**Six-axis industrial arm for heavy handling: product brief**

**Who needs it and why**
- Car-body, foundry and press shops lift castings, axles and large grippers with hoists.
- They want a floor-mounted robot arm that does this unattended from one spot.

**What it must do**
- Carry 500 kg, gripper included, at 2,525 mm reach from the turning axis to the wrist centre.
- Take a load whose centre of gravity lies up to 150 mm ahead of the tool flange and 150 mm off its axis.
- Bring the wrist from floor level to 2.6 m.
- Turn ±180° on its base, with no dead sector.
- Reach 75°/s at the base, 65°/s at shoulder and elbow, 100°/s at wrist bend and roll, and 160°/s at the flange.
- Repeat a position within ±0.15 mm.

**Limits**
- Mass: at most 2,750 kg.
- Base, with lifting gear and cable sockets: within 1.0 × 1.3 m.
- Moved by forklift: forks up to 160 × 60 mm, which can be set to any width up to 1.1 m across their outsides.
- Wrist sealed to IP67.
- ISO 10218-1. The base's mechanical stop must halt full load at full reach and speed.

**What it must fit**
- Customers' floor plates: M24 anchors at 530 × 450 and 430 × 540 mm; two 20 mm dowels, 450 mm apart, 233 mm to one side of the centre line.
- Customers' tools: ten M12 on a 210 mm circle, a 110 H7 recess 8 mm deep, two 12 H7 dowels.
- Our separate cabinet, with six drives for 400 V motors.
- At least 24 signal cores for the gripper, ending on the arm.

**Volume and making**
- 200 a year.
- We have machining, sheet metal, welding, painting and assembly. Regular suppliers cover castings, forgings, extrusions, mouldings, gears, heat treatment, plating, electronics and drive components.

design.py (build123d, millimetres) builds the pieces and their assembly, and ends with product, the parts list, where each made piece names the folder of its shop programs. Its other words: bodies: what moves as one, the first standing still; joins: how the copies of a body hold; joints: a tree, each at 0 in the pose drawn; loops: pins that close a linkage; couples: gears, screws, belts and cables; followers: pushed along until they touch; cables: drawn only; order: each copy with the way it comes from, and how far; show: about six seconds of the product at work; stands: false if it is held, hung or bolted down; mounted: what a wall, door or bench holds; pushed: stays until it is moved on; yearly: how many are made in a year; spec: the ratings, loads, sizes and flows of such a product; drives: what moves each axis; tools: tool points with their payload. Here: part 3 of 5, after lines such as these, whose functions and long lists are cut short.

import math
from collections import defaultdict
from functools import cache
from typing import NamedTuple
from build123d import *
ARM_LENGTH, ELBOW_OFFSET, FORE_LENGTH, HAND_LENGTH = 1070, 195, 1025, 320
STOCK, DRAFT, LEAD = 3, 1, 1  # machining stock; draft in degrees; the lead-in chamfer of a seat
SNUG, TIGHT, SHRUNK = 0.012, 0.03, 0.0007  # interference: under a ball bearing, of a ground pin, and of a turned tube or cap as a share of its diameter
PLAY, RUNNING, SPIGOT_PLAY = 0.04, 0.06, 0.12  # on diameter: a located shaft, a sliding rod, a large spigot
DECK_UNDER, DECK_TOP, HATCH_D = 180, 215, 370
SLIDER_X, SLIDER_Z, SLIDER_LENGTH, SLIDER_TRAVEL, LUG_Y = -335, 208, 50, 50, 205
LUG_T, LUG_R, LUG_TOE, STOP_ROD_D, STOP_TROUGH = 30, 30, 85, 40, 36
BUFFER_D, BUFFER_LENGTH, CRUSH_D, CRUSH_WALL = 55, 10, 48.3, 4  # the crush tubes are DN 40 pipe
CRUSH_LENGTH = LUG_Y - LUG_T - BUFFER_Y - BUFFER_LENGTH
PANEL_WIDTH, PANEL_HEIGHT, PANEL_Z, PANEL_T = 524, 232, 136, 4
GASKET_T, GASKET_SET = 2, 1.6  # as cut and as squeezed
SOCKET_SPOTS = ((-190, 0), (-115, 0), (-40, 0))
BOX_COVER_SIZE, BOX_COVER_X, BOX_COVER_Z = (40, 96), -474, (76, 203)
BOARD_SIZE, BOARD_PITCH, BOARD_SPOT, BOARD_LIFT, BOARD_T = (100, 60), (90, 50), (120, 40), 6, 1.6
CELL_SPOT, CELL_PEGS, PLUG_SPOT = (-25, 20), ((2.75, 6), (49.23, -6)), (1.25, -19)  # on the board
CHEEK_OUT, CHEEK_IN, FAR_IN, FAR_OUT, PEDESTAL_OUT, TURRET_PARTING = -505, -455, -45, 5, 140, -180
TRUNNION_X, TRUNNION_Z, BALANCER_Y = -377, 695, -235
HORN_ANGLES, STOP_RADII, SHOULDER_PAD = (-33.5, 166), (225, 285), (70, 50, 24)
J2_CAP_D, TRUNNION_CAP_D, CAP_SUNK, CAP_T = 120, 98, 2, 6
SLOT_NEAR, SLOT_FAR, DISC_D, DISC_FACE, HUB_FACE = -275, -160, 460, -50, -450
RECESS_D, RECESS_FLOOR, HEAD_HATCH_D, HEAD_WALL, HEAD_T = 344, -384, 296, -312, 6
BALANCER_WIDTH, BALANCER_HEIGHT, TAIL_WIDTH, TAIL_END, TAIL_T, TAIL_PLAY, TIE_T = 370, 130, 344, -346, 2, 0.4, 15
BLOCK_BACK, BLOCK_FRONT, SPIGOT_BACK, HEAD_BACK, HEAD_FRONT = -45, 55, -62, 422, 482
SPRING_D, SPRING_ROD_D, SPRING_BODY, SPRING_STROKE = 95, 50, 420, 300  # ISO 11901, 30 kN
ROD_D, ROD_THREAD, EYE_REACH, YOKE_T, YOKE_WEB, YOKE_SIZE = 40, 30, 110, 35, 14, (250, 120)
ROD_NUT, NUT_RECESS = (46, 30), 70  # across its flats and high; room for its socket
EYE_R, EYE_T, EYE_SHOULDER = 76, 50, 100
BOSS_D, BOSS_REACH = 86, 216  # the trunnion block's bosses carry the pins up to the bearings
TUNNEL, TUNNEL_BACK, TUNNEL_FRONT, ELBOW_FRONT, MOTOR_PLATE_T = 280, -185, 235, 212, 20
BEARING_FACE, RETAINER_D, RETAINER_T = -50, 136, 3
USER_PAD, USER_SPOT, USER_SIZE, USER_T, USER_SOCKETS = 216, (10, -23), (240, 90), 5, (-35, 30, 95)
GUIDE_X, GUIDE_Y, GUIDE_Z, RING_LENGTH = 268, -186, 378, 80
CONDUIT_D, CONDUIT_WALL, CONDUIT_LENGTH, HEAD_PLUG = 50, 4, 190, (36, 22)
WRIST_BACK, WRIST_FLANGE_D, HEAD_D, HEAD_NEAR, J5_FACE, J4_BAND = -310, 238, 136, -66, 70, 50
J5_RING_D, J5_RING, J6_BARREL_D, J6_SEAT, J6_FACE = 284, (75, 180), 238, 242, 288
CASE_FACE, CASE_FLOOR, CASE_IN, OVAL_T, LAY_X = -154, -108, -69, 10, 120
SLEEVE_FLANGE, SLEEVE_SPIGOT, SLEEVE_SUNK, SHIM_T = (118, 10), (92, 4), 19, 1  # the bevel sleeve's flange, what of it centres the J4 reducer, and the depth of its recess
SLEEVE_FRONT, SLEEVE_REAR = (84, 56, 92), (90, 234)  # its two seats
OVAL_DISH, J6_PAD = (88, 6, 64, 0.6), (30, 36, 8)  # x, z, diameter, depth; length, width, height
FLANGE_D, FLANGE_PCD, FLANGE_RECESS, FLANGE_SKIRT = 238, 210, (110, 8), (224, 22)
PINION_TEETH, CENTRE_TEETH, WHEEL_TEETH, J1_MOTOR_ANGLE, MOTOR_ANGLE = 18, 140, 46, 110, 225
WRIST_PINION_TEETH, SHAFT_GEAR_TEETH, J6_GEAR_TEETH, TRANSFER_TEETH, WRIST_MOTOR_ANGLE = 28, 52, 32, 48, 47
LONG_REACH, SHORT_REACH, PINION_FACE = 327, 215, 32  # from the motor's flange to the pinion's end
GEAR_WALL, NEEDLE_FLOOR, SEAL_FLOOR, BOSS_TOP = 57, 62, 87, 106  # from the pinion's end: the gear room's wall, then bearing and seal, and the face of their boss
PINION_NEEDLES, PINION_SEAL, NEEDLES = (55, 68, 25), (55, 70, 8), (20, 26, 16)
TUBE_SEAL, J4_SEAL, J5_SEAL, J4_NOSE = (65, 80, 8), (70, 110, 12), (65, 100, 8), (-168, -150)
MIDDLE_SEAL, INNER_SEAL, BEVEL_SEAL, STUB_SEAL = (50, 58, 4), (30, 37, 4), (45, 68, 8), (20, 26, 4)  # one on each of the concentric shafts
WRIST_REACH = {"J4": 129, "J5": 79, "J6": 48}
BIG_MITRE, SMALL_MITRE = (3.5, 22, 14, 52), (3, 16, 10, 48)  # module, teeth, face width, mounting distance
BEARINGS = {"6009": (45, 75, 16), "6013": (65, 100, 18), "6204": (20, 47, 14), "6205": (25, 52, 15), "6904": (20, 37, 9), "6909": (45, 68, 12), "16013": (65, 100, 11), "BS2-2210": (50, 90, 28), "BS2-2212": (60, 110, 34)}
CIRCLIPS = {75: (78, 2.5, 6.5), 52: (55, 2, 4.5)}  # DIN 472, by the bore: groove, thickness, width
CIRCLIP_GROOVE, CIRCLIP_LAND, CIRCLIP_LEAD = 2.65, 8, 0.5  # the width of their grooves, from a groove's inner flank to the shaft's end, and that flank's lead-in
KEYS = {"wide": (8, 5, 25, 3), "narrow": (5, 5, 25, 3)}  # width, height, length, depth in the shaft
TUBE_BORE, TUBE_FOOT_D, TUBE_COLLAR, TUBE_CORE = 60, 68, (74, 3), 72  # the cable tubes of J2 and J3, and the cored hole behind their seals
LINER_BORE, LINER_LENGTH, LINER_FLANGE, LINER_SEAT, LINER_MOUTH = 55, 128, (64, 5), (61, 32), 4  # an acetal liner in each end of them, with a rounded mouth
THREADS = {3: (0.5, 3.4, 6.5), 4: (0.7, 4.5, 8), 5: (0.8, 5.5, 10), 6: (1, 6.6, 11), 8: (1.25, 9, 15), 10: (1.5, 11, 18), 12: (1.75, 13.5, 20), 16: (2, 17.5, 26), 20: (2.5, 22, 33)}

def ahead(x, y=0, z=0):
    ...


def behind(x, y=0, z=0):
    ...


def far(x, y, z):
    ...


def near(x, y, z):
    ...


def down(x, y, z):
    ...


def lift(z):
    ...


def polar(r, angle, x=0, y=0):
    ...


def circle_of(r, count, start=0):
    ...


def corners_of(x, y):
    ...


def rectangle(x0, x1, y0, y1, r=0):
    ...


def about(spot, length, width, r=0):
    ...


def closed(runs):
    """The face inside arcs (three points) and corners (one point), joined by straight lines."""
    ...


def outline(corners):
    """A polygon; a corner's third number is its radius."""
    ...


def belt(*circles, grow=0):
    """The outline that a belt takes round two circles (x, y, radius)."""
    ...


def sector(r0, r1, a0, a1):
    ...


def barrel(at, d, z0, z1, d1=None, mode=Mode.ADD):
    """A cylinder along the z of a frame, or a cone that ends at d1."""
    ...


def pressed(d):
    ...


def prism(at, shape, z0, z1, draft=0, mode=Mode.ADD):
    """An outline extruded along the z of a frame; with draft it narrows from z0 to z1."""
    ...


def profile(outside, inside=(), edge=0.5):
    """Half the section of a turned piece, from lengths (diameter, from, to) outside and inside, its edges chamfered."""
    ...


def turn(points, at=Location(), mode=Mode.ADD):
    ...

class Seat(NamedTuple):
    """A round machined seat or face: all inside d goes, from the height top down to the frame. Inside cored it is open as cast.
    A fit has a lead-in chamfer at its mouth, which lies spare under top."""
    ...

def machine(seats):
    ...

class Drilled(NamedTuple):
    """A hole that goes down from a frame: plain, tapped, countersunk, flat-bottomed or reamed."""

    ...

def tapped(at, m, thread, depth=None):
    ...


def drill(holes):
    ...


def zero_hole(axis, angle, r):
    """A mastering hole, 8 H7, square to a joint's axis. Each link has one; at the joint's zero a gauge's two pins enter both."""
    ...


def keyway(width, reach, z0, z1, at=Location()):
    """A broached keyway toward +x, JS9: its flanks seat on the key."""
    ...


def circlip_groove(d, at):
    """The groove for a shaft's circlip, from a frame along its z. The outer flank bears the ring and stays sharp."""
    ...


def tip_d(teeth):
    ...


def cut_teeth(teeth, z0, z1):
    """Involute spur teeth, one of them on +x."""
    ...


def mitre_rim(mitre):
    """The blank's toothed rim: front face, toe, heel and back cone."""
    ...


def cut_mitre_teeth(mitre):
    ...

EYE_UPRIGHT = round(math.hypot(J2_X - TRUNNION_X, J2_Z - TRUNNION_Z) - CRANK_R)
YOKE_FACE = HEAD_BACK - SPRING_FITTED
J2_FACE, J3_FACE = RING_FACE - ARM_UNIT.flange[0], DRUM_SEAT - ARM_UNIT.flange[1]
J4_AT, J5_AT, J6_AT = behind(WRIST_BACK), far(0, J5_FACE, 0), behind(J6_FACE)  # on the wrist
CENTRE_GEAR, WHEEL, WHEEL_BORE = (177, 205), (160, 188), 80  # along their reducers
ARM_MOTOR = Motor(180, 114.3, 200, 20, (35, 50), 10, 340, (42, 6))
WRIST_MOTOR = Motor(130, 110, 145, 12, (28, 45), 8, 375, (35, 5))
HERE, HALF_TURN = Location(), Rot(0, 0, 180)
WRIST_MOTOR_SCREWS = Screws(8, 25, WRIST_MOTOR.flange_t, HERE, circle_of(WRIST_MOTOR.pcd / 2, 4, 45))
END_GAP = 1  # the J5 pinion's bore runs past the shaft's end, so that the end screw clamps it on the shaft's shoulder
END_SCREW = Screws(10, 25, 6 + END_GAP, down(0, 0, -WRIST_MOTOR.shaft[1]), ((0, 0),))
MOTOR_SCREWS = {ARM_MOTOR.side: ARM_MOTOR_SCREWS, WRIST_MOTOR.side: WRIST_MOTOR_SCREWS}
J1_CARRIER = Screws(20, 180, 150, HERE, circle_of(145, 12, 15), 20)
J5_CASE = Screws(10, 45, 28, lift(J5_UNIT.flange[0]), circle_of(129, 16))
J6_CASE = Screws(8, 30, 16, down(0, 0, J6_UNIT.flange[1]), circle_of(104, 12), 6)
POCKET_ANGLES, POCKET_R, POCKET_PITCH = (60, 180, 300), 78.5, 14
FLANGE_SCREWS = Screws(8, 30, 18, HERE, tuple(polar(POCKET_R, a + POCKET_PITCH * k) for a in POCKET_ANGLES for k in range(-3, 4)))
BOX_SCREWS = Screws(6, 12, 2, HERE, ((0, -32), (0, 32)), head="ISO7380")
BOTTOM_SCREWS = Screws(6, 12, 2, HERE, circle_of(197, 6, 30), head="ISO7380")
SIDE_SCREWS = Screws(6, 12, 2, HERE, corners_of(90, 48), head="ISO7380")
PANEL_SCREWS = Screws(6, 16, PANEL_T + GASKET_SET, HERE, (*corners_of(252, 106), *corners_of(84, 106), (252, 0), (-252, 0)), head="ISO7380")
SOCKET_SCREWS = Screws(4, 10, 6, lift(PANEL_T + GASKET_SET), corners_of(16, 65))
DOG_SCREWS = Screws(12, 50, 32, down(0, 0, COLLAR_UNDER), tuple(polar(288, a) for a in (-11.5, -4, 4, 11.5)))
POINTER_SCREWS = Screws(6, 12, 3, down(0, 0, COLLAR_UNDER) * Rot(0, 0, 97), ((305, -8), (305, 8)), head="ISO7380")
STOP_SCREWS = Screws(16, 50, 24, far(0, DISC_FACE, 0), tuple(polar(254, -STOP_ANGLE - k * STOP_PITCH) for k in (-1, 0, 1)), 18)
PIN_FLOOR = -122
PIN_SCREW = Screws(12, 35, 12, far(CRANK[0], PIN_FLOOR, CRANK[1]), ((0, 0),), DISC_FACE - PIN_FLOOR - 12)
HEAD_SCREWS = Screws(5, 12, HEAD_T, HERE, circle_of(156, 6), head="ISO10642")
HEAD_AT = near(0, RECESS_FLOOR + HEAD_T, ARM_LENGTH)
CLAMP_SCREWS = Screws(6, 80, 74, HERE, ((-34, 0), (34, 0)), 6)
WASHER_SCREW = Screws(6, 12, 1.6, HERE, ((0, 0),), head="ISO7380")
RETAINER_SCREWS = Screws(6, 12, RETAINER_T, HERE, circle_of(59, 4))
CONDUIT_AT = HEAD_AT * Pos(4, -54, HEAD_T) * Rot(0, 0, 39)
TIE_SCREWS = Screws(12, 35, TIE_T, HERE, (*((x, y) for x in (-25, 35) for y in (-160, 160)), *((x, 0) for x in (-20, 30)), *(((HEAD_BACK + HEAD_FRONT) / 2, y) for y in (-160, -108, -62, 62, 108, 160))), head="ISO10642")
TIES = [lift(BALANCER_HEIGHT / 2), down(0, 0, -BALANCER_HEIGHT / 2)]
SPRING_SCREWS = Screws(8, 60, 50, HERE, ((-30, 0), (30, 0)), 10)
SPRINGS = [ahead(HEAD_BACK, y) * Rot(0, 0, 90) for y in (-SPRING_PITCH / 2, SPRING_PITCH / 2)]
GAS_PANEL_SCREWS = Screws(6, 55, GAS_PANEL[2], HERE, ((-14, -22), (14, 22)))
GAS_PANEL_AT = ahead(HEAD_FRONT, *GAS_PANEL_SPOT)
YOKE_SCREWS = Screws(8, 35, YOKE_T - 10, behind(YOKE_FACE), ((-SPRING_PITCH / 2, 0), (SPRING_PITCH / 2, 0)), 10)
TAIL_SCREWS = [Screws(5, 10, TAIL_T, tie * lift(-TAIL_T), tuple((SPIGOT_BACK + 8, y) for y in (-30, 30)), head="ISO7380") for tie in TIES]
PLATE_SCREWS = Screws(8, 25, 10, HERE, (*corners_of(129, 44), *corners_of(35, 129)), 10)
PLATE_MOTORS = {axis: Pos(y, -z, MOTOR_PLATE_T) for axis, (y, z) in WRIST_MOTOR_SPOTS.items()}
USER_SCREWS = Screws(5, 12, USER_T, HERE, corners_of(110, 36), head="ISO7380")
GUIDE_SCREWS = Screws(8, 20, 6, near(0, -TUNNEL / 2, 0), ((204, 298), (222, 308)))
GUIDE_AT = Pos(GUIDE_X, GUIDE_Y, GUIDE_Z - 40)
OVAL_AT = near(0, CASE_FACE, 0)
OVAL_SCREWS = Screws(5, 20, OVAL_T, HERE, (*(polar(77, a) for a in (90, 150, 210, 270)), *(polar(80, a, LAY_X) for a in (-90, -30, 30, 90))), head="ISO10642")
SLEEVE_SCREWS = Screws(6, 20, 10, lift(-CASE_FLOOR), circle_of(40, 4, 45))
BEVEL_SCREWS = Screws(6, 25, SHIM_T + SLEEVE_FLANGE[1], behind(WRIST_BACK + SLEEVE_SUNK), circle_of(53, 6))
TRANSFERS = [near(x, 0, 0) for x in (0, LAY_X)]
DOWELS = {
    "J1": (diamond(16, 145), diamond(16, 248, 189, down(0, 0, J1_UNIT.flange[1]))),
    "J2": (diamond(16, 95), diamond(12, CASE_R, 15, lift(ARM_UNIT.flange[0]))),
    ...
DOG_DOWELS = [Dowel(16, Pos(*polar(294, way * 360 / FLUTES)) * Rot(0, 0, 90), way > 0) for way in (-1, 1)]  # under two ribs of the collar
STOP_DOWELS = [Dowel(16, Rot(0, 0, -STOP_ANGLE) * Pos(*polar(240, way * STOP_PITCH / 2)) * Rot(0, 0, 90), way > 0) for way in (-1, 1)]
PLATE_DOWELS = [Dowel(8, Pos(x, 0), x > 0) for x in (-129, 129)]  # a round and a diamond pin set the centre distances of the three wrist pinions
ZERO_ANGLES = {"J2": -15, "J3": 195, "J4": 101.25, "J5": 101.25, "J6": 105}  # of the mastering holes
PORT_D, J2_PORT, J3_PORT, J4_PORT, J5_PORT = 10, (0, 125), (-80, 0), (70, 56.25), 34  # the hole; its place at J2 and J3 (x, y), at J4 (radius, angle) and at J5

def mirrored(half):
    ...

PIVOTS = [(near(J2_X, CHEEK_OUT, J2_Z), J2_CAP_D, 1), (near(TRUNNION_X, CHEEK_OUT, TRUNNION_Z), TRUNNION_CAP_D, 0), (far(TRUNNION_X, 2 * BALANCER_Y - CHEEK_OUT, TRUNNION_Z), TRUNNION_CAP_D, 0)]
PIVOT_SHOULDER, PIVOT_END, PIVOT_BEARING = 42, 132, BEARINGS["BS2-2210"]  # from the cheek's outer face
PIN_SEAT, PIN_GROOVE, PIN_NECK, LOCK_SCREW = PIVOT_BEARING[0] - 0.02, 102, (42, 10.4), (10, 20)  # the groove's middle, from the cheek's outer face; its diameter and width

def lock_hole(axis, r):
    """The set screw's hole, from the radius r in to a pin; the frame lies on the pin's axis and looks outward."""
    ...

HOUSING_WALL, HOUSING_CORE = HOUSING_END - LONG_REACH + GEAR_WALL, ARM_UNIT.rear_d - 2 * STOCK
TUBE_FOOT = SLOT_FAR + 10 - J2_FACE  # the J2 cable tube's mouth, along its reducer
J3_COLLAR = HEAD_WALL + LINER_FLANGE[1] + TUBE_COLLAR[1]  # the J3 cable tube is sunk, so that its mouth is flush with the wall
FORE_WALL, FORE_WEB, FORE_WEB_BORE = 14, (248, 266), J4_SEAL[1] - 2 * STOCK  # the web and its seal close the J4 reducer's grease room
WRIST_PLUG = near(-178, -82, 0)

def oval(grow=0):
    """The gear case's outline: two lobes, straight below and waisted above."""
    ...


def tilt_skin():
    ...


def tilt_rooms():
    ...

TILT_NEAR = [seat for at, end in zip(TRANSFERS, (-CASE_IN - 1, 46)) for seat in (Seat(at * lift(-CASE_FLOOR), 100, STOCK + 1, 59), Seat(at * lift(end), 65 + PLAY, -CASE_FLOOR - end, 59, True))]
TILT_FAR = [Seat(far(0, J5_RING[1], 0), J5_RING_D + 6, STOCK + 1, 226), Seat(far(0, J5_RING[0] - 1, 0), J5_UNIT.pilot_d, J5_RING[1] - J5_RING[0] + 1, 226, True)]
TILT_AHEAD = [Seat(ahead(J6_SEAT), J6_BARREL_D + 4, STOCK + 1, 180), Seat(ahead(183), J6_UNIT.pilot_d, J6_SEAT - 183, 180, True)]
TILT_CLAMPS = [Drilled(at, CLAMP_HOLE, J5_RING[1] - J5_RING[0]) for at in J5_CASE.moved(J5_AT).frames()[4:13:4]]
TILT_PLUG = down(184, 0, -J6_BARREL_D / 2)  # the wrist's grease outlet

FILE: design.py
TILT_HOLES = [tapped(TILT_PLUG, 12, 14, 36), tapped(down(J6_SEAT - J6_PAD[0] / 2, 0, -J6_BARREL_D / 2 - J6_PAD[2]), 6, 9), *J5_CASE.moved(J5_AT).tapped(), *J6_CASE.moved(J6_AT).tapped(), *OVAL_SCREWS.moved(OVAL_AT).tapped(), *(hole for at in TRANSFERS for hole in SLEEVE_SCREWS.moved(at).tapped()),
              DOWELS["J5"][1].moved(J5_AT).seat(), DOWELS["J6"][1].moved(J6_AT).seat(), zero_hole(near(0, J5_RING[0] + 15, 0), ZERO_ANGLES["J5"], J5_RING_D / 2 + 2), zero_hole(ahead(J6_SEAT - 14), ZERO_ANGLES["J6"], J6_BARREL_D / 2)]


def make_tilting_housing():
    skin, rooms = tilt_skin(), tilt_rooms()
    with BuildPart() as housing:
        add(skin)
        add(rooms, mode=Mode.SUBTRACT)
        prism(OVAL_AT, oval(4), 0, STOCK + 1, mode=Mode.SUBTRACT)
        machine(TILT_NEAR + TILT_FAR + TILT_AHEAD)
        drill(TILT_HOLES + TILT_CLAMPS)
    return housing.part


# ======================================================================== Gears and shafts


class Turned(NamedTuple):
    """A turned piece: its lengths (diameter, from, to) outside and inside, and the chamfer on its edges."""

    outside: tuple
    inside: tuple = ()
    edge: float = 0.5

    def section(self):
        return profile(*self)


class Gear(NamedTuple):
    """A spur gear: blank, teeth, where they lie, its keyway (width, reach, from, to), its set screw (size, z), its journal and the bore that has a circlip."""

    blank: Turned
    teeth: int
    face: tuple
    keyway: tuple = ()
    set_screw: tuple = ()
    journal: tuple = ()
    circlip: int = 0

    def groove(self):
        """The circlip's groove (diameter, from, to), behind the bearing."""
        d, t, _ = CIRCLIPS[self.circlip]
        return d, self.face[0] - t - 0.15, self.face[0]

    def holes(self):
        if not self.set_screw:
            return []
        (m, z), d = self.set_screw, self.blank.outside[-1][0]
        return [tapped(far(0, d / 2, z), m, d / 2 - 8, d / 2 - 8)]


def arm_pinion(reach):
    end = -reach
    journal = (PINION_NEEDLES[0] - PLAY, end + 54, end + BOSS_TOP - 6)  # the needles and the seal run on it
    blank = Turned(((tip_d(PINION_TEETH), end, end + PINION_FACE), (38, end + PINION_FACE, journal[1]), journal, (60, journal[2], -6)), ((ARM_MOTOR.shaft[0], -58, -6),), LEAD)
    return Gear(blank, PINION_TEETH, (end, end + PINION_FACE), (ARM_MOTOR.key, 20.8, -48, -6), (8, -28), journal)

def nosed_pinion(reach):
    end, journal = -reach, (NEEDLES[0] - PLAY, *J4_NOSE)
    blank = Turned((journal, (28, J4_NOSE[1], end), (tip_d(WRIST_PINION_TEETH), end, end + 26), (48, end + 26, -5)), ((WRIST_MOTOR.shaft[0], -56, -5),), LEAD)
    return Gear(blank, WRIST_PINION_TEETH, (end, end + 26), (WRIST_MOTOR.key, 17.3, -46, -5), (6, -13), journal)


def wrist_pinion(reach):
    end, step = -reach, -WRIST_MOTOR.shaft[1] - END_GAP
    inside = ((36, end, step), (WRIST_MOTOR.shaft[0], step, -5)) if end < step - END_SCREW.grip else ((WRIST_MOTOR.shaft[0], end, -5),)
    blank = Turned(((tip_d(WRIST_PINION_TEETH), end, end + 26), (48, end + 26, -5)), inside)
    return Gear(blank, WRIST_PINION_TEETH, (end, end + 26), (WRIST_MOTOR.key, 17.3, end, -5), (6, -13))


def plain_gear(teeth, face, bore, key):
    return Gear(Turned(((tip_d(teeth), *face),), ((bore, *face),)), teeth, face, (key, bore / 2 + 4, *face))


GEARS = {
    "long pinion": arm_pinion(LONG_REACH),
    "short pinion": arm_pinion(SHORT_REACH),
    **{f"{axis} pinion": (nosed_pinion if axis == "J4" else wrist_pinion)(reach) for axis, reach in WRIST_REACH.items()},
    "centre gear": plain_gear(CENTRE_TEETH, CENTRE_GEAR, 150, 20),
    "wheel": plain_gear(WHEEL_TEETH, WHEEL, WHEEL_BORE, 14),
    "J4 gear": Gear(Turned(((90, -107, -100), (tip_d(SHAFT_GEAR_TEETH), -100, -78), (84, -78, -52), (75, -52, -50)), ((75 - SNUG, -107, -84), (65 - SNUG, -84, -50))), SHAFT_GEAR_TEETH, (-100, -78), (8, 34.8, -107, -50), circlip=75),
    "J5 gear": Gear(Turned(((66, -156, -150), (tip_d(SHAFT_GEAR_TEETH), -150, -128), (62, -128, -102), (54, -102, -100)), ((52 - SNUG, -156, -135), (45 - SNUG, -135, -100))), SHAFT_GEAR_TEETH, (-150, -128), (8, 24.8, -156, -100), circlip=52),
    "J6 gear": Gear(Turned(((tip_d(J6_GEAR_TEETH), -181, -159), (42, -159, -152), (33, -152, -150)), ((25 - SNUG, -181, -150),)), J6_GEAR_TEETH, (-181, -159), (8, 14.8, -181, -150)),
}


def make_gear(name, ways=()):
    spec = GEARS[name]
    with BuildPart() as gear:
        turn(spec.blank.section())
        cut_teeth(spec.teeth, spec.face[0] - 1, spec.face[1] + 1)
        keyway(*spec.keyway)
        if spec.set_screw or ways:
            drill([*spec.holes(), *ways])
        if spec.circlip:
            barrel(HERE, *spec.groove(), mode=Mode.SUBTRACT)
    return gear.part


def make_long_pinion():
    return make_gear("long pinion")


def make_short_pinion():
    return make_gear("short pinion")


# The centre gear is pressed onto its reducer on the bench, so the carrier's screws and their driver go through its web.
CENTRE_GEAR_WAYS = [Drilled(at, THREADS[J1_CARRIER.m][2], CENTRE_GEAR[1] - CENTRE_GEAR[0]) for at in J1_CARRIER.frames(CENTRE_GEAR[1])]


def make_centre_gear():
    return make_gear("centre gear", CENTRE_GEAR_WAYS)


def make_wheel():
    return make_gear("wheel")


def make_j4_pinion():
    return make_gear("J4 pinion")


def make_j5_pinion():
    return make_gear("J5 pinion")


def make_j6_pinion():
    return make_gear("J6 pinion")


def make_j4_gear():
    return make_gear("J4 gear")


def make_j5_gear():
    return make_gear("J5 gear")


def make_j6_gear():
    return make_gear("J6 gear")


class Key(NamedTuple):
    """A key's seat in a shaft of diameter d; a socket has it as a slot across its end, so that it goes on either way round."""

    kind: str
    d: float
    z: float

    def place(self):
        return ahead(self.d / 2 - KEYS[self.kind][3], 0, self.z)

    def shape(self, extra=0, tight=TIGHT):
        """The key's outline: a seat is tight on it (P9), a slot runs on by extra."""
        width, _, length, _ = KEYS[self.kind]
        r = (width if extra else width - tight) / 2
        return belt((0, (width - length) / 2, r), (0, (length - width) / 2 + extra, r))


def key_seat(key):
    prism(key.place(), key.shape(), 0, 8, mode=Mode.SUBTRACT)


def key_slot(key):
    for side in (HERE, HALF_TURN):
        prism(side * key.place(), key.shape(20), -3, 12, mode=Mode.SUBTRACT)


SOCKET_DEPTH, TAIL_REACH, STUB_REACH, MITRE_NOSE = 40, 357, 405, 19.5  # from the wrist centre
OUTER_END, INNER_SEAL_FLOOR = 620, 600
MIDDLE_SEAL_FLOOR = OUTER_END - MIDDLE_SEAL[2] - 1
OUTER_SHAFT = Turned(((65 + SNUG, -82, -32), (70, -32, 575), (65 - PLAY, 575, OUTER_END)), ((55, -82, MIDDLE_SEAL_FLOOR), (MIDDLE_SEAL[1], MIDDLE_SEAL_FLOOR, OUTER_END)))
SEAL_TRACK = (J4_SEAL[0] - 0.1, TUNNEL_FRONT + FORE_WEB[0], TUNNEL_FRONT + FORE_WEB[1] + 6)  # ground on the outer shaft, within h11
MIDDLE_SHAFT = Turned(((45 + SNUG, -133, -84), (50, -84, FORE_LENGTH - TAIL_REACH + SOCKET_DEPTH)), ((35, -133, INNER_SEAL_FLOOR), (INNER_SEAL[1], INNER_SEAL_FLOOR, INNER_SEAL_FLOOR + 8), (38, INNER_SEAL_FLOOR + 8, FORE_LENGTH - TAIL_REACH - 1), (40, FORE_LENGTH - TAIL_REACH - 1, FORE_LENGTH - TAIL_REACH + SOCKET_DEPTH)))
INNER_SHAFT = Turned(((25 + SNUG, -181, -135), (30, -135, FORE_LENGTH - STUB_REACH + SOCKET_DEPTH)), ((20, FORE_LENGTH - STUB_REACH - 1, FORE_LENGTH - STUB_REACH + SOCKET_DEPTH),))
MIDDLE_TRACK, INNER_TRACK = ((seal[0] - 0.1, floor - 8, floor + 12) for seal, floor in ((MIDDLE_SEAL, MIDDLE_SEAL_FLOOR), (INNER_SEAL, INNER_SEAL_FLOOR)))
STUB_NEEDLES = TAIL_REACH - STUB_SEAL[2] - 2 - NEEDLES[2]  # the stub's seal lies behind them
STUB_SHAFT = Turned(((16 + TIGHT, MITRE_NOSE, 48), (20 + SNUG, 48, 57), (22, 57, STUB_NEEDLES - 3), (20 - PLAY, STUB_NEEDLES - 3, STUB_REACH)))
TRANSFER_FACE = (126, 148)
TRANSFER_SHAFT = Turned(((16 - PLAY / 2, MITRE_NOSE, 48), (20 + SNUG, 48, 118), (28, 118, TRANSFER_FACE[0]), (tip_d(TRANSFER_TEETH), *TRANSFER_FACE)))
TRANSFER_HOLES = [*(Drilled(Pos(x, y, TRANSFER_FACE[1]), 16, 22) for x, y in SLEEVE_SCREWS.spots), *WASHER_SCREW.moved(down(0, 0, MITRE_NOSE)).tapped()]
OUTER_KEYS, MIDDLE_KEY, INNER_KEY = (Key("wide", 65, -67), Key("wide", 65, 598)), Key("wide", 45, -117), Key("wide", 25, -166)
MITRE_KEY, TAIL_KEY, STUB_KEY = Key("narrow", 16, 34), Key("wide", 40, TAIL_REACH - 20), Key("narrow", 20, STUB_REACH - 20)
MIDDLE_SLOT, INNER_SLOT = (key._replace(z=FORE_LENGTH - key.z - 1) for key in (TAIL_KEY, STUB_KEY))


def seal_track(d, start, end):
    turn(rectangle(d / 2, d, start, end), mode=Mode.SUBTRACT)


def make_outer_shaft():
    with BuildPart() as shaft:
        turn(OUTER_SHAFT.section())
        seal_track(*SEAL_TRACK)
        for key in OUTER_KEYS:
            key_seat(key)
    return shaft.part


def make_middle_shaft():
    with BuildPart() as shaft:
        turn(MIDDLE_SHAFT.section())
        seal_track(*MIDDLE_TRACK)
        key_seat(MIDDLE_KEY)
        key_slot(MIDDLE_SLOT)
    return shaft.part


def make_inner_shaft():
    with BuildPart() as shaft:
        turn(INNER_SHAFT.section())
        seal_track(*INNER_TRACK)
        key_seat(INNER_KEY)
        key_slot(INNER_SLOT)
    return shaft.part


def make_stub_shaft():
    with BuildPart() as shaft:
        turn(STUB_SHAFT.section())
        key_seat(MITRE_KEY)
        key_seat(STUB_KEY)
    return shaft.part


def make_transfer_gear():
    with BuildPart() as gear:
        turn(TRANSFER_SHAFT.section())
        cut_teeth(TRANSFER_TEETH, TRANSFER_FACE[0] - 1, TRANSFER_FACE[1] + 1)
        key_seat(MITRE_KEY)
        drill(TRANSFER_HOLES)
    return gear.part


def mitre_section(mitre, outside, inside):
    """Half the section of a mitre gear: its rim, then the lengths of its hub and of its bore, which start at the rim."""
    rim_points = mitre_rim(mitre)
    front, back = rim_points[0][1], rim_points[-1][1]
    points = profile(((outside[0][0], front, outside[0][1]), *((d, a, b) for (_, a), (d, b) in zip(outside, outside[1:]))), [(d, a, b) for (_, a), (d, b) in zip([(0, front), *inside], inside)])
    return [*rim_points, (outside[0][0] / 2, back), *points[2:]]


SMALL_MITRE_SECTION = mitre_section(SMALL_MITRE, ((26, SMALL_MITRE[3]),), ((16, SMALL_MITRE[3]),))
BIG_MITRE_SECTION = mitre_section(BIG_MITRE, ((46, BIG_MITRE[3]),), ((28, BIG_MITRE[3]),))
BEVEL_BEARINGS, BEVEL_JOURNAL, SLEEVE_END = (60, 288), 45 + SNUG, SLEEVE_SPIGOT[1] - WRIST_BACK
BEVEL_OUTSIDE = ((52, BEVEL_BEARINGS[0]), (BEVEL_JOURNAL, SLEEVE_END), (40 - PLAY, TAIL_REACH))
BEVEL_RELIEF = (32, 59)  # behind the stub's ball bearing, so that the shoulder bears on its outer ring only
BEVEL_INSIDE = ((37 - SNUG, 57), BEVEL_RELIEF, (24, STUB_NEEDLES), (NEEDLES[1] - 2 * SNUG, TAIL_REACH))
BEVEL_SHAFT_SECTION = mitre_section(BIG_MITRE, BEVEL_OUTSIDE, BEVEL_INSIDE)
SMALL_MITRE_KEYWAY, BIG_MITRE_KEYWAY = (5, 10.3, 15, SMALL_MITRE[3]), (8, 17.3, 28, BIG_MITRE[3])


def make_small_mitre():
    with BuildPart() as gear:
        turn(SMALL_MITRE_SECTION)
        cut_mitre_teeth(SMALL_MITRE)
        for side in (HERE, HALF_TURN):
            keyway(*SMALL_MITRE_KEYWAY, side)
    return gear.part


def make_big_mitre():
    with BuildPart() as gear:
        turn(BIG_MITRE_SECTION)
        cut_mitre_teeth(BIG_MITRE)
        keyway(*BIG_MITRE_KEYWAY)
    return gear.part


def make_bevel_shaft():
    with BuildPart() as shaft:
        turn(BEVEL_SHAFT_SECTION)
        cut_mitre_teeth(BIG_MITRE)
        key_seat(TAIL_KEY)
    return shaft.part


# ======================================================================== Sleeves, tubes, pins, caps and the tool flange

SLEEVE_SEAT = SHIM_T - WRIST_BACK - SLEEVE_SUNK
SLEEVE_BACK = SLEEVE_SEAT + SLEEVE_FLANGE[1]
# The sleeve is piloted at both ends and screwed to the wrist body over a shim, which sets the mitres' backlash. Its spigot reaches 4 into the J4 reducer's recess
BEVEL_SLEEVE = Turned(((SLEEVE_FRONT[0] - PLAY / 2, BEVEL_BEARINGS[0], SLEEVE_REAR[1] + 2), (SLEEVE_REAR[0] - PLAY / 2, SLEEVE_REAR[1] + 2, SLEEVE_SEAT), (SLEEVE_FLANGE[0], SLEEVE_SEAT, SLEEVE_BACK), (SLEEVE_SPIGOT[0], SLEEVE_BACK, SLEEVE_END)),
                      ((68 - SNUG, BEVEL_BEARINGS[0], BEVEL_BEARINGS[0] + 12), (60, BEVEL_BEARINGS[0] + 12, BEVEL_BEARINGS[1]), (68 - SNUG, BEVEL_BEARINGS[1], SLEEVE_END)), LEAD)
SLEEVE_PORTS = [Drilled(side(0, way * SLEEVE_FRONT[0] / 2, -WRIST_PLUG.position.X), PORT_D, 14) for side, way in ((near, -1), (far, 1))]  # the mitres' grease passes the front bearing and leaves through them
BEVEL_SLEEVE_HOLES = [*(hole._replace(depth=SLEEVE_FLANGE[1]) for hole in BEVEL_SCREWS.within(behind(0)).clear()), *SLEEVE_PORTS]
TRANSFER_BEARINGS = (48, 104)
TRANSFER_SLEEVE = Turned(((65 + SNUG, 48, -CASE_FLOOR), (96, -CASE_FLOOR, 118)), ((47 - SNUG, 48, 62), (41, 62, 104), (47 - SNUG, 104, 118)))
J1_TUBE = Turned(((pressed(110), DECK_UNDER, DECK_TOP), (116, DECK_TOP, DECK_TOP + 5), (110, DECK_TOP + 5, 460)), ((100, DECK_UNDER, 460),), 1)
J2_ENDS, J3_ENDS = (TUBE_FOOT + LINER_FLANGE[1], HOUSING_WALL + 24), (J3_COLLAR - TUBE_COLLAR[1], -49)


def liner_seats(start, end):
    d, depth = LINER_SEAT
    return (d, start, start + depth), (TUBE_BORE, start + depth, end - depth), (d, end - depth, end)


J3_TUBE = Turned(((TUBE_COLLAR[0], J3_ENDS[0], J3_COLLAR), (pressed(TUBE_FOOT_D), J3_COLLAR, J3_FACE), (TUBE_SEAL[0], J3_FACE, J3_ENDS[1])), liner_seats(*J3_ENDS))
J2_TUBE = Turned(((pressed(TUBE_FOOT_D), J2_ENDS[0], 0), (TUBE_COLLAR[0], 0, TUBE_COLLAR[1]), (TUBE_SEAL[0], TUBE_COLLAR[1], J2_ENDS[1])), liner_seats(*J2_ENDS))
TUBE_LINER = Turned(((TUBE_BORE - 0.4, -LINER_LENGTH, 2 - LINER_SEAT[1]), (LINER_SEAT[0] + 0.1, 2 - LINER_SEAT[1], 0), (LINER_FLANGE[0], 0, LINER_FLANGE[1])), ((LINER_BORE, -LINER_LENGTH, LINER_FLANGE[1]),), 0.3)
PIN_HEAD = PIVOT_BEARING[2] - PIVOT_SHOULDER
GROOVE_ENDS = (-PIN_GROOVE - PIN_NECK[1] / 2, -PIN_GROOVE + PIN_NECK[1] / 2)
PIVOT_PIN = Turned(((PIVOT_BEARING[0] + TIGHT, -PIVOT_END, GROOVE_ENDS[0]), (PIN_NECK[0], *GROOVE_ENDS), (PIVOT_BEARING[0] + TIGHT, GROOVE_ENDS[1], PIN_HEAD), (60, PIN_HEAD, PIN_HEAD + 4)), edge=1)
PIVOT_HOLES = [tapped(lift(PIN_HEAD + 4), 16, 24)]  # for a puller
EYE_BEARING = BEARINGS["BS2-2212"]
EYE_JOURNAL = (EYE_BEARING[0] + TIGHT, -BALANCER_Y - EYE_BEARING[2] / 2, -BALANCER_Y + EYE_BEARING[2] / 2)
ROD_PIN = Turned(((40 - PLAY, 1 - PIN_FLOOR, -SLOT_FAR), (58, -SLOT_FAR, EYE_JOURNAL[1]), EYE_JOURNAL, (66 - PLAY, EYE_JOURNAL[2], 365)), edge=1)
ROD_PIN_HOLES = [tapped(down(0, 0, 1 - PIN_FLOOR), PIN_SCREW.m, 26)]
STOP_CIRCLIP_Y = LUG_Y + 2  # a circlip outside each lug, clear of its cast face, keeps the slider from dragging the rod out
STOP_ROD_END, STOP_GROOVES = STOP_CIRCLIP_Y + CIRCLIP_LAND, (lift(STOP_CIRCLIP_Y), down(0, 0, -STOP_CIRCLIP_Y))
STOP_ROD = Turned(((STOP_ROD_D - RUNNING, -STOP_ROD_END, STOP_ROD_END),), edge=1)
ROD_FRONT, ROD_PITCH, ROD_RELIEF = EYE_UPRIGHT - EYE_REACH, 2, (27, 5)
ROD_BACK = YOKE_FACE - YOKE_WEB - ROD_NUT[1] - 3
PULL_ROD = Turned(((ROD_THREAD, ROD_BACK, YOKE_FACE), (ROD_D - RUNNING, YOKE_FACE, ROD_FRONT),
                   (ROD_RELIEF[0], ROD_FRONT, ROD_FRONT + ROD_RELIEF[1]), (ROD_THREAD, ROD_FRONT + ROD_RELIEF[1], ROD_FRONT + 40)), edge=1)
ROD_THREADS = ((ROD_BACK, YOKE_FACE - 8), PULL_ROD.outside[-1][1:])
ROD_FLATS = [side * ahead(18, 0, 130) for side in (HERE, HALF_TURN)]  # for a spanner of 36, between the springs
ROD_FLAT = rectangle(-15, 15, -15, 15)
J5_COVER = Turned(((J5_RING_D, 128, 138), (226, 138, 152), (32, 152, 160)), ((206, 128, 146),), 2)
J5_INLET = lift(J5_COVER.outside[-1][2])  # J5's grease goes in at the cover's boss, and leaves by the wrist body's plug
J5_COVER_HOLES = [*(Drilled(at, THREADS[J5_CASE.m][1], 10) for at in J5_CASE.frames(J5_CASE.grip)), tapped(J5_INLET, 12, 14, 14)]
FLANGE_FACE = HAND_LENGTH - J6_FACE
TOOL_FLANGE = Turned(((FLANGE_D, -FLANGE_SKIRT[1], FLANGE_FACE),), ((FLANGE_SKIRT[0], -FLANGE_SKIRT[1], 0), (110, 0, 5), (0, 5, FLANGE_FACE - FLANGE_RECESS[1]), (FLANGE_RECESS[0], FLANGE_FACE - FLANGE_RECESS[1], FLANGE_FACE)), 1)
POCKET_RADII, POCKET_SPAN, POCKET_CORNER, FLANGE_FLAT, FLAT_DEPTH = (67, 90), 54, 6.5, 115, 20
FLANGE_FLATS, FLANGE_NOTCH, NOTCH_DEPTH = ((0, FLANGE_FLAT), (240, 118)), rectangle(FLANGE_FLAT - 5, FLANGE_FLAT + 6, -4, 4, 3), 6
# The tool's face: ten M12 and two dowels 12 H7 on a circle of 210, round a recess 110 H7.
FLANGE_HOLES = [*(tapped(Pos(x, y, FLANGE_FACE), 12, FLANGE_FACE, FLANGE_FACE) for x, y in circle_of(FLANGE_PCD / 2, 10, 121)),
                *(Drilled(Pos(x, y, FLANGE_FACE), 12, 20, kind="ream") for x, y in circle_of(FLANGE_PCD / 2, 2, 139)), *FLANGE_SCREWS.clear()]
FLANGE_BACK_HOLES = [DOWELS["J6"][0].moved(ahead(J6_FACE).inverse() * J6_AT).seat(), zero_hole(lift(12), ZERO_ANGLES["J6"], FLANGE_D / 2)]
CAP_HOLES = [tapped(lift(-CAP_SUNK), 8, CAP_T, CAP_T)]  # plugged; a jacking screw draws the cap


def cap(d, drift):
    return Turned(((89, PIN_HEAD + drift, -CAP_SUNK - CAP_T), (pressed(d), -CAP_SUNK - CAP_T, -CAP_SUNK)), ((78, PIN_HEAD + drift, -CAP_SUNK - CAP_T),))


def guard(reach):
    """A tube that stands in the seal's bore and keeps the harness off a pinion's shank"""
    foot, shoulder = SEAL_FLOOR + PINION_SEAL[2] + 1 - reach, BOSS_TOP - reach
    return Turned(((pressed(PINION_SEAL[1]), foot, shoulder), (75, shoulder, -8)), ((65, foot, -8),))


def make_turned(spec, holes=()):
    with BuildPart() as piece:
        turn(spec.section())
        if holes:
            drill(holes)
    return piece.part


def make_bevel_sleeve():
    return make_turned(BEVEL_SLEEVE, BEVEL_SLEEVE_HOLES)


def make_transfer_sleeve():
    return make_turned(TRANSFER_SLEEVE, SLEEVE_SCREWS.clear())


def make_j1_cable_tube():
    return make_turned(J1_TUBE)


def make_j2_cable_tube():
    return make_turned(J2_TUBE)


def make_tube_liner():
    r, top = LINER_BORE / 2, LINER_FLANGE[1]
    with BuildPart() as liner:
        turn(TUBE_LINER.section())
        turn([(0, 0), (r, 0), (r, top, LINER_MOUTH), (2 * r, top), (2 * r, top + 1), (0, top + 1)], mode=Mode.SUBTRACT)  # the rounded mouth
    return liner.part


def make_long_guard():
    return make_turned(guard(LONG_REACH))


def make_short_guard():
    return make_turned(guard(SHORT_REACH))


def make_j3_cable_tube():
    return make_turned(J3_TUBE)


def make_pivot_pin():
    return make_turned(PIVOT_PIN, PIVOT_HOLES)


def make_rod_pin():
    return make_turned(ROD_PIN, ROD_PIN_HOLES)


def make_stop_rod():
    with BuildPart() as rod:
        turn(STOP_ROD.section())
        for at in STOP_GROOVES:
            circlip_groove(STOP_ROD_D, at)
    return rod.part


def make_pull_rod():
    with BuildPart() as rod:
        turn(PULL_ROD.section())
        for at in ROD_FLATS:
            prism(at, ROD_FLAT, 0, 3, mode=Mode.SUBTRACT)
    return rod.part


def make_shoulder_cap():
    return make_turned(cap(*PIVOTS[0][1:]), CAP_HOLES)


def make_trunnion_cap():
    return make_turned(cap(*PIVOTS[1][1:]), CAP_HOLES)


def make_j5_cover():
    return make_turned(J5_COVER, J5_COVER_HOLES)


def pocket(angle):
    with BuildSketch(mode=Mode.PRIVATE) as sketch:
        add(sector(*POCKET_RADII, angle - POCKET_SPAN, angle + POCKET_SPAN))
        fillet(sketch.vertices(), POCKET_CORNER)
    return sketch.face()


def make_tool_flange():
    pockets = [pocket(angle) for angle in POCKET_ANGLES]
    with BuildPart() as flange:
        turn(TOOL_FLANGE.section())
        for shape in pockets:
            prism(HERE, shape, FLANGE_SCREWS.grip, FLANGE_FACE, mode=Mode.SUBTRACT)
        for angle, r in FLANGE_FLATS:  # J6 zero marks
            prism(Rot(0, 0, angle), rectangle(r, 125, -40, 40), FLANGE_FACE - FLAT_DEPTH, FLANGE_FACE, mode=Mode.SUBTRACT)
        prism(HERE, FLANGE_NOTCH, FLANGE_FACE - NOTCH_DEPTH, FLANGE_FACE, mode=Mode.SUBTRACT)
        drill(FLANGE_HOLES + FLANGE_BACK_HOLES)
    return flange.part


# ======================================================================== Balancer

BUSH, BUSH_LENGTH, ROD_WAY, SPRING_WAY = 44, 40, ROD_D + 2, SPRING_D + 1
BLOCK_FACE = rectangle(-BALANCER_WIDTH / 2, BALANCER_WIDTH / 2, -BALANCER_HEIGHT / 2, BALANCER_HEIGHT / 2)


def oblong(inset=0):
    r = BALANCER_HEIGHT / 2
    return belt((r - TAIL_WIDTH / 2, 0, r - inset), (TAIL_WIDTH / 2 - r, 0, r - inset))


def tie_holes(x0, x1):
    return [hole for tie in TIES for hole in TIE_SCREWS.moved(tie).tapped() if x0 < hole.at.position.X < x1]


TRUNNION_BORES = [Seat(side(0, way * (BALANCER_Y - CHEEK_OUT - PIVOT_END), 0), PIN_SEAT, PIVOT_END - BALANCER_Y + CHEEK_OUT + BOSS_REACH, 0, True) for side, way in ((near, -1), (far, 1))]
TRUNNION_LOCKS = [Pos(0, way * (BALANCER_Y - CHEEK_OUT - PIN_GROOVE)) for way in (-1, 1)]
BLOCK_BORES = [Seat(ahead(BLOCK_FRONT - BUSH_LENGTH), BUSH, BUSH_LENGTH, 0, True), *(Seat(ahead(SPIGOT_BACK, at.position.Y), SPRING_WAY, BLOCK_FRONT - SPIGOT_BACK) for at in SPRINGS)]
BLOCK_HOLES = [*tie_holes(BLOCK_BACK, BLOCK_FRONT), *(hole for screws in TAIL_SCREWS for hole in screws.tapped()), *(hole for at in TRUNNION_LOCKS for hole in lock_hole(at, BALANCER_HEIGHT / 2))]
HEAD_BORES = [Seat(ahead(HEAD_BACK), BUSH, HEAD_FRONT - HEAD_BACK, 0, True)]
HEAD_HOLES = [*tie_holes(HEAD_BACK, HEAD_FRONT), *GAS_PANEL_SCREWS.moved(GAS_PANEL_AT).tapped(),
              *(hole for at in SPRINGS for hole in (*SPRING_SCREWS.moved(at).clear(), Drilled(at * lift(HEAD_FRONT - HEAD_BACK), 24, HEAD_FRONT - HEAD_BACK)))]
TIE_OUTLINE = rectangle(BLOCK_BACK, HEAD_FRONT, -BALANCER_WIDTH / 2, BALANCER_WIDTH / 2, 8)
TIE_WINDOW = rectangle(BLOCK_FRONT + 30, HEAD_BACK - 30, 60 - BALANCER_WIDTH / 2, BALANCER_WIDTH / 2 - 60, 30)
YOKE_OUTLINE = rectangle(-YOKE_SIZE[0] / 2, YOKE_SIZE[0] / 2, -YOKE_SIZE[1] / 2, YOKE_SIZE[1] / 2, 20)
YOKE_HOLES = [*YOKE_SCREWS.within(YOKE_SCREWS.at).clear(), Drilled(lift(YOKE_T), ROD_THREAD + 1, YOKE_T)]
YOKE_RECESS = Seat(lift(YOKE_WEB), NUT_RECESS, YOKE_T - YOKE_WEB)
TAIL_SEAM = 0.2
EYE_AT = near(0, EYE_T / 2, 0)
EYE_OUTLINE = closed([[Vector(*polar(EYE_R, a)) for a in (-110, 0, 110)], [Vector(-EYE_REACH, 26)], [Vector(-EYE_REACH, -26)]])
EYE_FLOOR = (EYE_T - EYE_BEARING[2]) / 2
EYE_BORES = [Seat(EYE_AT * lift(-1), EYE_SHOULDER, EYE_T + 1), Seat(EYE_AT * lift(EYE_FLOOR), EYE_BEARING[1] - TIGHT, EYE_T - EYE_FLOOR, EYE_SHOULDER, True)]
EYE_PORT = near(0, 0, 0) * Rot(0, 0, -60) * ahead(EYE_R)  # grease, into the outer ring's groove
EYE_PORT_HOLES = [tapped(EYE_PORT, 8, 16, EYE_R - EYE_BEARING[1] / 2 + 1)]
EYE_HOLES = [Drilled(behind(-EYE_REACH), ROD_THREAD - ROD_PITCH, 49, ROD_THREAD, 44)]


def make_trunnion_block():
    with BuildPart() as block:
        prism(ahead(0), BLOCK_FACE, BLOCK_BACK, BLOCK_FRONT)
        prism(ahead(0), oblong(TAIL_T + TAIL_PLAY), SPIGOT_BACK, BLOCK_BACK)
        barrel(far(0, 0, 0), BOSS_D, -BOSS_REACH, BOSS_REACH)
        barrel(ahead(0), ROD_WAY, SPIGOT_BACK, BLOCK_FRONT, mode=Mode.SUBTRACT)
        machine(TRUNNION_BORES + BLOCK_BORES)
        drill(BLOCK_HOLES)
    return block.part


def make_spring_block():
    with BuildPart() as block:
        prism(ahead(0), BLOCK_FACE, HEAD_BACK, HEAD_FRONT)
        machine(HEAD_BORES)
        drill(HEAD_HOLES)
    return block.part


def make_yoke():
    with BuildPart() as yoke:
        prism(HERE, YOKE_OUTLINE, 0, YOKE_T)
        machine([YOKE_RECESS])
        drill(YOKE_HOLES)
    return yoke.part


def make_rod_eye():
    with BuildPart() as eye:
        prism(EYE_AT, EYE_OUTLINE, 0, EYE_T)
        machine(EYE_BORES)
        drill(EYE_HOLES + EYE_PORT_HOLES)
    return eye.part


def make_tail_cover():
    with BuildPart() as tail:
        prism(ahead(0), oblong(), TAIL_END + TAIL_T, BLOCK_BACK)
        prism(ahead(0), oblong(TAIL_T), TAIL_END, BLOCK_BACK, mode=Mode.SUBTRACT)
        prism(ahead(0), rectangle(-TAIL_SEAM / 2, TAIL_SEAM / 2, -BALANCER_HEIGHT, 0), TAIL_END, BLOCK_BACK, mode=Mode.SUBTRACT)
        drill([hole for screws in TAIL_SCREWS for hole in screws.clear()])
    return tail.part


# ======================================================================== Stops, clamps and milled covers

SLIDER_SIDE = ((-31, 2 - STOP_TROUGH), (31, 2 - STOP_TROUGH), (31, 60, 4), (-31, 60, 4))
SLIDER_BORE = Seat(lift(-1), STOP_ROD_D, SLIDER_LENGTH + 1, 0, True)
DOG_T, DOG_DROP, DOG_POST = DOG_SCREWS.grip, 97, rectangle(322, 362, -20, 20)
DOG_NECK_DROP, DOG_NECK = 68, rectangle(322, 362, -32, 32)  # the post is wider above the slider, where it is bent most
DOG_OUTLINE = mirrored([(362, 32), (319, 32, 12), (*polar(314, 22), 8), (*polar(274, 22), 4), (*polar(277, 9), 60)])
DOG_HOLES = DOG_SCREWS.within(DOG_SCREWS.at).clear()
STOP_BLOCK_T, STOP_BLOCK_SHAPE = 42, sector(*STOP_RADII, -114, -58.5)
STOP_BLOCK_HOLES = STOP_SCREWS.within(STOP_SCREWS.at).clear()
CLAMP_LENGTH, CLAMP_WIDTH, CLAMP_HEIGHT, CLAMP_SLIT = 90, 40, 80, 2
CLAMP_SIDE = ((-CLAMP_LENGTH / 2, 0), (CLAMP_LENGTH / 2, 0), (CLAMP_LENGTH / 2, CLAMP_HEIGHT, 3), (-CLAMP_LENGTH / 2, CLAMP_HEIGHT, 3))
CLAMP_AT = near(0, CLAMP_WIDTH / 2, 0)
CLAMP_BORE = Seat(CLAMP_AT * Pos(0, CLAMP_HEIGHT / 2, -1), CONDUIT_D + 0.04, CLAMP_WIDTH + 1, 0, True)
PLATE_OUTLINE = ((-TUNNEL / 2, -TUNNEL / 2, 55), (TUNNEL / 2, -TUNNEL / 2, 55), (TUNNEL / 2, TUNNEL / 2, 12), (-TUNNEL / 2, TUNNEL / 2, 12))

PLATE_BORES = [Seat(at * lift(-MOTOR_PLATE_T), WRIST_MOTOR.pilot_d, MOTOR_PLATE_T, 0, True) for at in PLATE_MOTORS.values()]
PLATE_SOCKETS = [dowel.socket() for dowel in PLATE_DOWELS]  # blind, so that the dowels are shut in
PLATE_PLUG = Pos(95, -50, MOTOR_PLATE_T)  # grease outlet
PLATE_HOLES = [*PLATE_SCREWS.clear(), tapped(PLATE_PLUG, 12, MOTOR_PLATE_T, MOTOR_PLATE_T), *(hole for at in PLATE_MOTORS.values() for hole in WRIST_MOTOR_SCREWS.moved(at).tapped(MOTOR_PLATE_T))]
OVAL_EDGE, OVAL_DISH_SEAT = 2, Seat(Pos(*OVAL_DISH[:2], OVAL_T - OVAL_DISH[3]), *OVAL_DISH[2:])


def make_stop_slider():
    with BuildPart() as slider:
        prism(HERE, SLIDER_SIDE, 0, SLIDER_LENGTH)
        machine([SLIDER_BORE])
    return slider.part


def make_stop_dog():
    with BuildPart() as dog:
        prism(HERE, DOG_OUTLINE, 0, DOG_T)
        prism(HERE, DOG_NECK, DOG_T, DOG_NECK_DROP)
        prism(HERE, DOG_POST, DOG_NECK_DROP, DOG_DROP)
        drill([*DOG_HOLES, *(dowel.socket() for dowel in DOG_DOWELS)])
    return dog.part


def make_stop_block():
    with BuildPart() as block:
        prism(HERE, STOP_BLOCK_SHAPE, 0, STOP_BLOCK_T)
        drill([*STOP_BLOCK_HOLES, *(dowel.socket() for dowel in STOP_DOWELS)])
    return block.part


def make_clamp():
    with BuildPart() as block:
        prism(CLAMP_AT, CLAMP_SIDE, 0, CLAMP_WIDTH)
        machine([CLAMP_BORE])
        prism(lift(CLAMP_HEIGHT / 2), rectangle(0, CLAMP_LENGTH, -CLAMP_WIDTH, CLAMP_WIDTH), -CLAMP_SLIT / 2, CLAMP_SLIT / 2, mode=Mode.SUBTRACT)
        drill(CLAMP_SCREWS.clear())
    return block.part


def make_tube(length, d=CONDUIT_D, wall=CONDUIT_WALL):
    with BuildPart() as tube:
        barrel(HERE, d, -length / 2, length / 2)
        barrel(HERE, d - 2 * wall, -length / 2, length / 2, mode=Mode.SUBTRACT)
    return tube.part


def make_crush_tube():
    """Annealed tube that stands the drive's peak (59 kN), and folds at about 105 kN over 62 mm in an overrun: with the slider's friction 8.1 to 9.3 kJ, against 7.7 at full load, reach and speed. It is replaced afterwards."""
    return make_tube(CRUSH_LENGTH, CRUSH_D, CRUSH_WALL)


def make_conduit_stub():
    return make_tube(CONDUIT_LENGTH)


def make_guide_ring():
    return make_tube(RING_LENGTH)


def make_motor_plate():
    with BuildPart() as plate:
        prism(HERE, PLATE_OUTLINE, 0, MOTOR_PLATE_T)
        machine(PLATE_BORES)
        drill(PLATE_HOLES + PLATE_SOCKETS)
    return plate.part


def make_oval_cover():
    with BuildPart() as cover:
        prism(HERE, oval(), 0, OVAL_T)
        chamfer(cover.faces().sort_by(Axis.Z)[-1].edges(), OVAL_EDGE)
        machine([OVAL_DISH_SEAT])
        drill(OVAL_SCREWS.clear())
    return cover.part


# ======================================================================== Sheet


class Blank(NamedTuple):
    """A flat piece: thickness, outline (corners or a face), windows and holes."""

    t: float
    shape: object
    windows: tuple = ()
    holes: tuple = ()


def disc(d):
    return Face(Wire.make_circle(d / 2))


STANDOFF_SPOTS = [(BOARD_SPOT[0] + x, BOARD_SPOT[1] + y) for x, y in corners_of(BOARD_PITCH[0] / 2, BOARD_PITCH[1] / 2)]
PANEL_OUTLINE = about((0, 0), PANEL_WIDTH, PANEL_HEIGHT, 4)
BLANKS = {
    "bottom cover": Blank(2, disc(410), (), BOTTOM_SCREWS.clear()),
    "side cover": Blank(2, outline(about((0, 0), 196, 112, 4)), (), SIDE_SCREWS.clear()),
    "box cover": Blank(2, outline(about((0, 0), *BOX_COVER_SIZE, 4)), (), BOX_SCREWS.clear()),
    # Cut-outs and threads for three heavy connectors of size 24B.
    "connector panel": Blank(PANEL_T, outline(PANEL_OUTLINE), [about(spot, 35, 112, 1) for spot in SOCKET_SPOTS],
                             [*PANEL_SCREWS.moved(lift(-GASKET_SET)).clear(), *(hole for spot in SOCKET_SPOTS for hole in SOCKET_SCREWS.moved(Pos(*spot, -GASKET_SET)).tapped(PANEL_T)), *(Drilled(Pos(*spot, PANEL_T), 4.2, PANEL_T) for spot in STANDOFF_SPOTS)]),
    "panel gasket": Blank(GASKET_T, outline(PANEL_OUTLINE), [about((0, 0), 484, 192, 4)], PANEL_SCREWS.clear()),
    "head cover": Blank(HEAD_T, disc(328), (), [*HEAD_SCREWS.clear(), *CLAMP_SCREWS.moved(CONDUIT_AT).within(HEAD_AT).tapped(HEAD_T), Drilled(Pos(*HEAD_PLUG, HEAD_T), 30.5, HEAD_T, 32, HEAD_T)]),
    "bearing retainer": Blank(RETAINER_T, disc(RETAINER_D), (), [*RETAINER_SCREWS.clear(), Drilled(lift(RETAINER_T), 90, RETAINER_T)]),
    "sleeve shim": Blank(SHIM_T, disc(SLEEVE_FLANGE[0]), (), [*(Drilled(Pos(*spot, SHIM_T), THREADS[BEVEL_SCREWS.m][1], SHIM_T) for spot in BEVEL_SCREWS.spots), Drilled(lift(SHIM_T), SLEEVE_REAR[0] + 1, SHIM_T)]),
    "end washer": Blank(END_SCREW.grip - END_GAP, disc(35), (), [Drilled(lift(END_SCREW.grip - END_GAP), THREADS[END_SCREW.m][1], END_SCREW.grip - END_GAP)]),
    "socket plate": Blank(USER_T, outline(about((0, 0), *USER_SIZE, 4)), (), [*USER_SCREWS.clear(), *(Drilled(Pos(x, 0, USER_T), 18.5, USER_T, 20, USER_T) for x in USER_SOCKETS)]),
    "tie plate": Blank(TIE_T, outline(TIE_OUTLINE), [TIE_WINDOW], [*TIE_SCREWS.clear(), *(Drilled(at * lift(TIE_T), THREADS[LOCK_SCREW[0]][1], TIE_T) for at in TRUNNION_LOCKS)]),
    "tail end": Blank(TAIL_T, oblong()),
}


def make_flat(name):
    blank = BLANKS[name]
    with BuildPart() as piece:
        prism(HERE, blank.shape, 0, blank.t)
        for window in blank.windows:
            prism(HERE, window, 0, blank.t, mode=Mode.SUBTRACT)
        if blank.holes:
            drill(blank.holes)
    return piece.part


def make_bottom_cover():
    return make_flat("bottom cover")


def make_side_cover():
    return make_flat("side cover")


def make_box_cover():
    return make_flat("box cover")


def make_connector_panel():
    return make_flat("connector panel")


def make_panel_gasket():
    return make_flat("panel gasket")


def make_head_cover():
    return make_flat("head cover")


def make_bearing_retainer():
    return make_flat("bearing retainer")


def make_sleeve_shim():
    return make_flat("sleeve shim")


def make_end_washer():
    return make_flat("end washer")


def make_socket_plate():
    return make_flat("socket plate")


def make_tie_plate():
    return make_flat("tie plate")


def make_tail_end():
    return make_flat("tail end")


class Angle(NamedTuple):
    """Sheet with one square bend of radius t, which starts at y = 0: the foot's corners (x, y), the leg's (x, z), and the holes of both."""

    t: float
    foot: tuple
    leg: tuple
    holes: tuple


POINTER_AT = POINTER_SCREWS.at * Pos(289, 0, 0) * Rot(0, 0, 90)
POINTER = Angle(3, ((-15, 0), (-15, -27, 4), (15, -27, 4), (15, 0)), ((15, 6), (15, 30), (2, 98), (-2, 98), (-15, 30), (-15, 6)), POINTER_SCREWS.within(POINTER_AT).clear())
BRACKET_AT = near(GUIDE_X, -TUNNEL / 2, GUIDE_AT.position.Z - 12)
GUIDE_BRACKET = Angle(6, ((-45, 0), (-45, -4), (-78, -12, 6), (-78, -42, 8), (-20, -42, 30), (45, -12, 10), (45, 0)), ((45, 12), (45, 68, 5), (-45, 68, 5), (-45, 12)),
                      [*GUIDE_SCREWS.within(BRACKET_AT).clear(), *CLAMP_SCREWS.moved(GUIDE_AT).within(BRACKET_AT).tapped(6)])


def make_angle(spec):
    t = spec.t
    with BuildPart() as piece:
        prism(HERE, spec.foot, 0, t)
        prism(ahead(0, 0, 2 * t), sector(t, 2 * t, -90, 0), spec.foot[0][0], spec.foot[-1][0])
        prism(near(0, 2 * t, 0), spec.leg, 0, t)
        drill(spec.holes)
    return piece.part


def make_zero_pointer():
    return make_angle(POINTER)


def make_guide_bracket():
    return make_angle(GUIDE_BRACKET)


def make_battery_board():
    with BuildPart() as board:
        prism(HERE, about((0, 0), *BOARD_SIZE), 0, BOARD_T)
        drill([Drilled(Pos(x - BOARD_SPOT[0], y - BOARD_SPOT[1], BOARD_T), 3.2, BOARD_T) for x, y in STANDOFF_SPOTS])
        drill([Drilled(Pos(*CELL_SPOT, BOARD_T) * Pos(x, y), 2.64, BOARD_T) for x, y in CELL_PEGS])
    return board.part


# ======================================================================== Bought units and standard parts

BRAKE_LENGTH, ENCODER_LENGTH, TAIL_D = 62, 24, 24


def motor_section(motor):
    """The motor's body: a square whose corners are cut back for its screws."""
    half, notch = motor.side / 2, motor.pcd / 2 / math.sqrt(2) - motor.side / 14
    corner = ((half, notch - 4), (half - 4, notch), (notch, notch, motor.side / 20), (notch, half - 4), (notch - 4, half))
    return [(*(c[:2] if k == 0 else (-c[1], c[0]) if k == 1 else (-c[0], -c[1]) if k == 2 else (c[1], -c[0])), *c[2:]) for k in range(4) for c in corner]


def make_motor(motor):
    end, half, screws = motor.length - BRAKE_LENGTH - ENCODER_LENGTH, motor.side / 2, MOTOR_SCREWS[motor.side]
    with BuildPart() as case:
        prism(HERE, about((0, 0), motor.side, motor.side, 8), 0, motor.flange_t)
        prism(HERE, motor_section(motor), motor.flange_t, end)
        barrel(HERE, motor.pilot_d - PLAY, -3.2, 0)
        with Locations(lift(motor.flange_t + 15)), PolarLocations(half, 4), GridLocations(0, half / 3, 1, 3):
            Box(8, half / 9, end - motor.flange_t - 15, align=(Align.CENTER, Align.CENTER, Align.MIN), mode=Mode.SUBTRACT)
        turn(profile(((motor.shoulder[0] + 0.1, -3.2, 20), (half + 0.1, 20, end - 20), (TAIL_D + 0.1, end - 20, end)), edge=0), mode=Mode.SUBTRACT)
        drill(screws.clear())
    return case.part
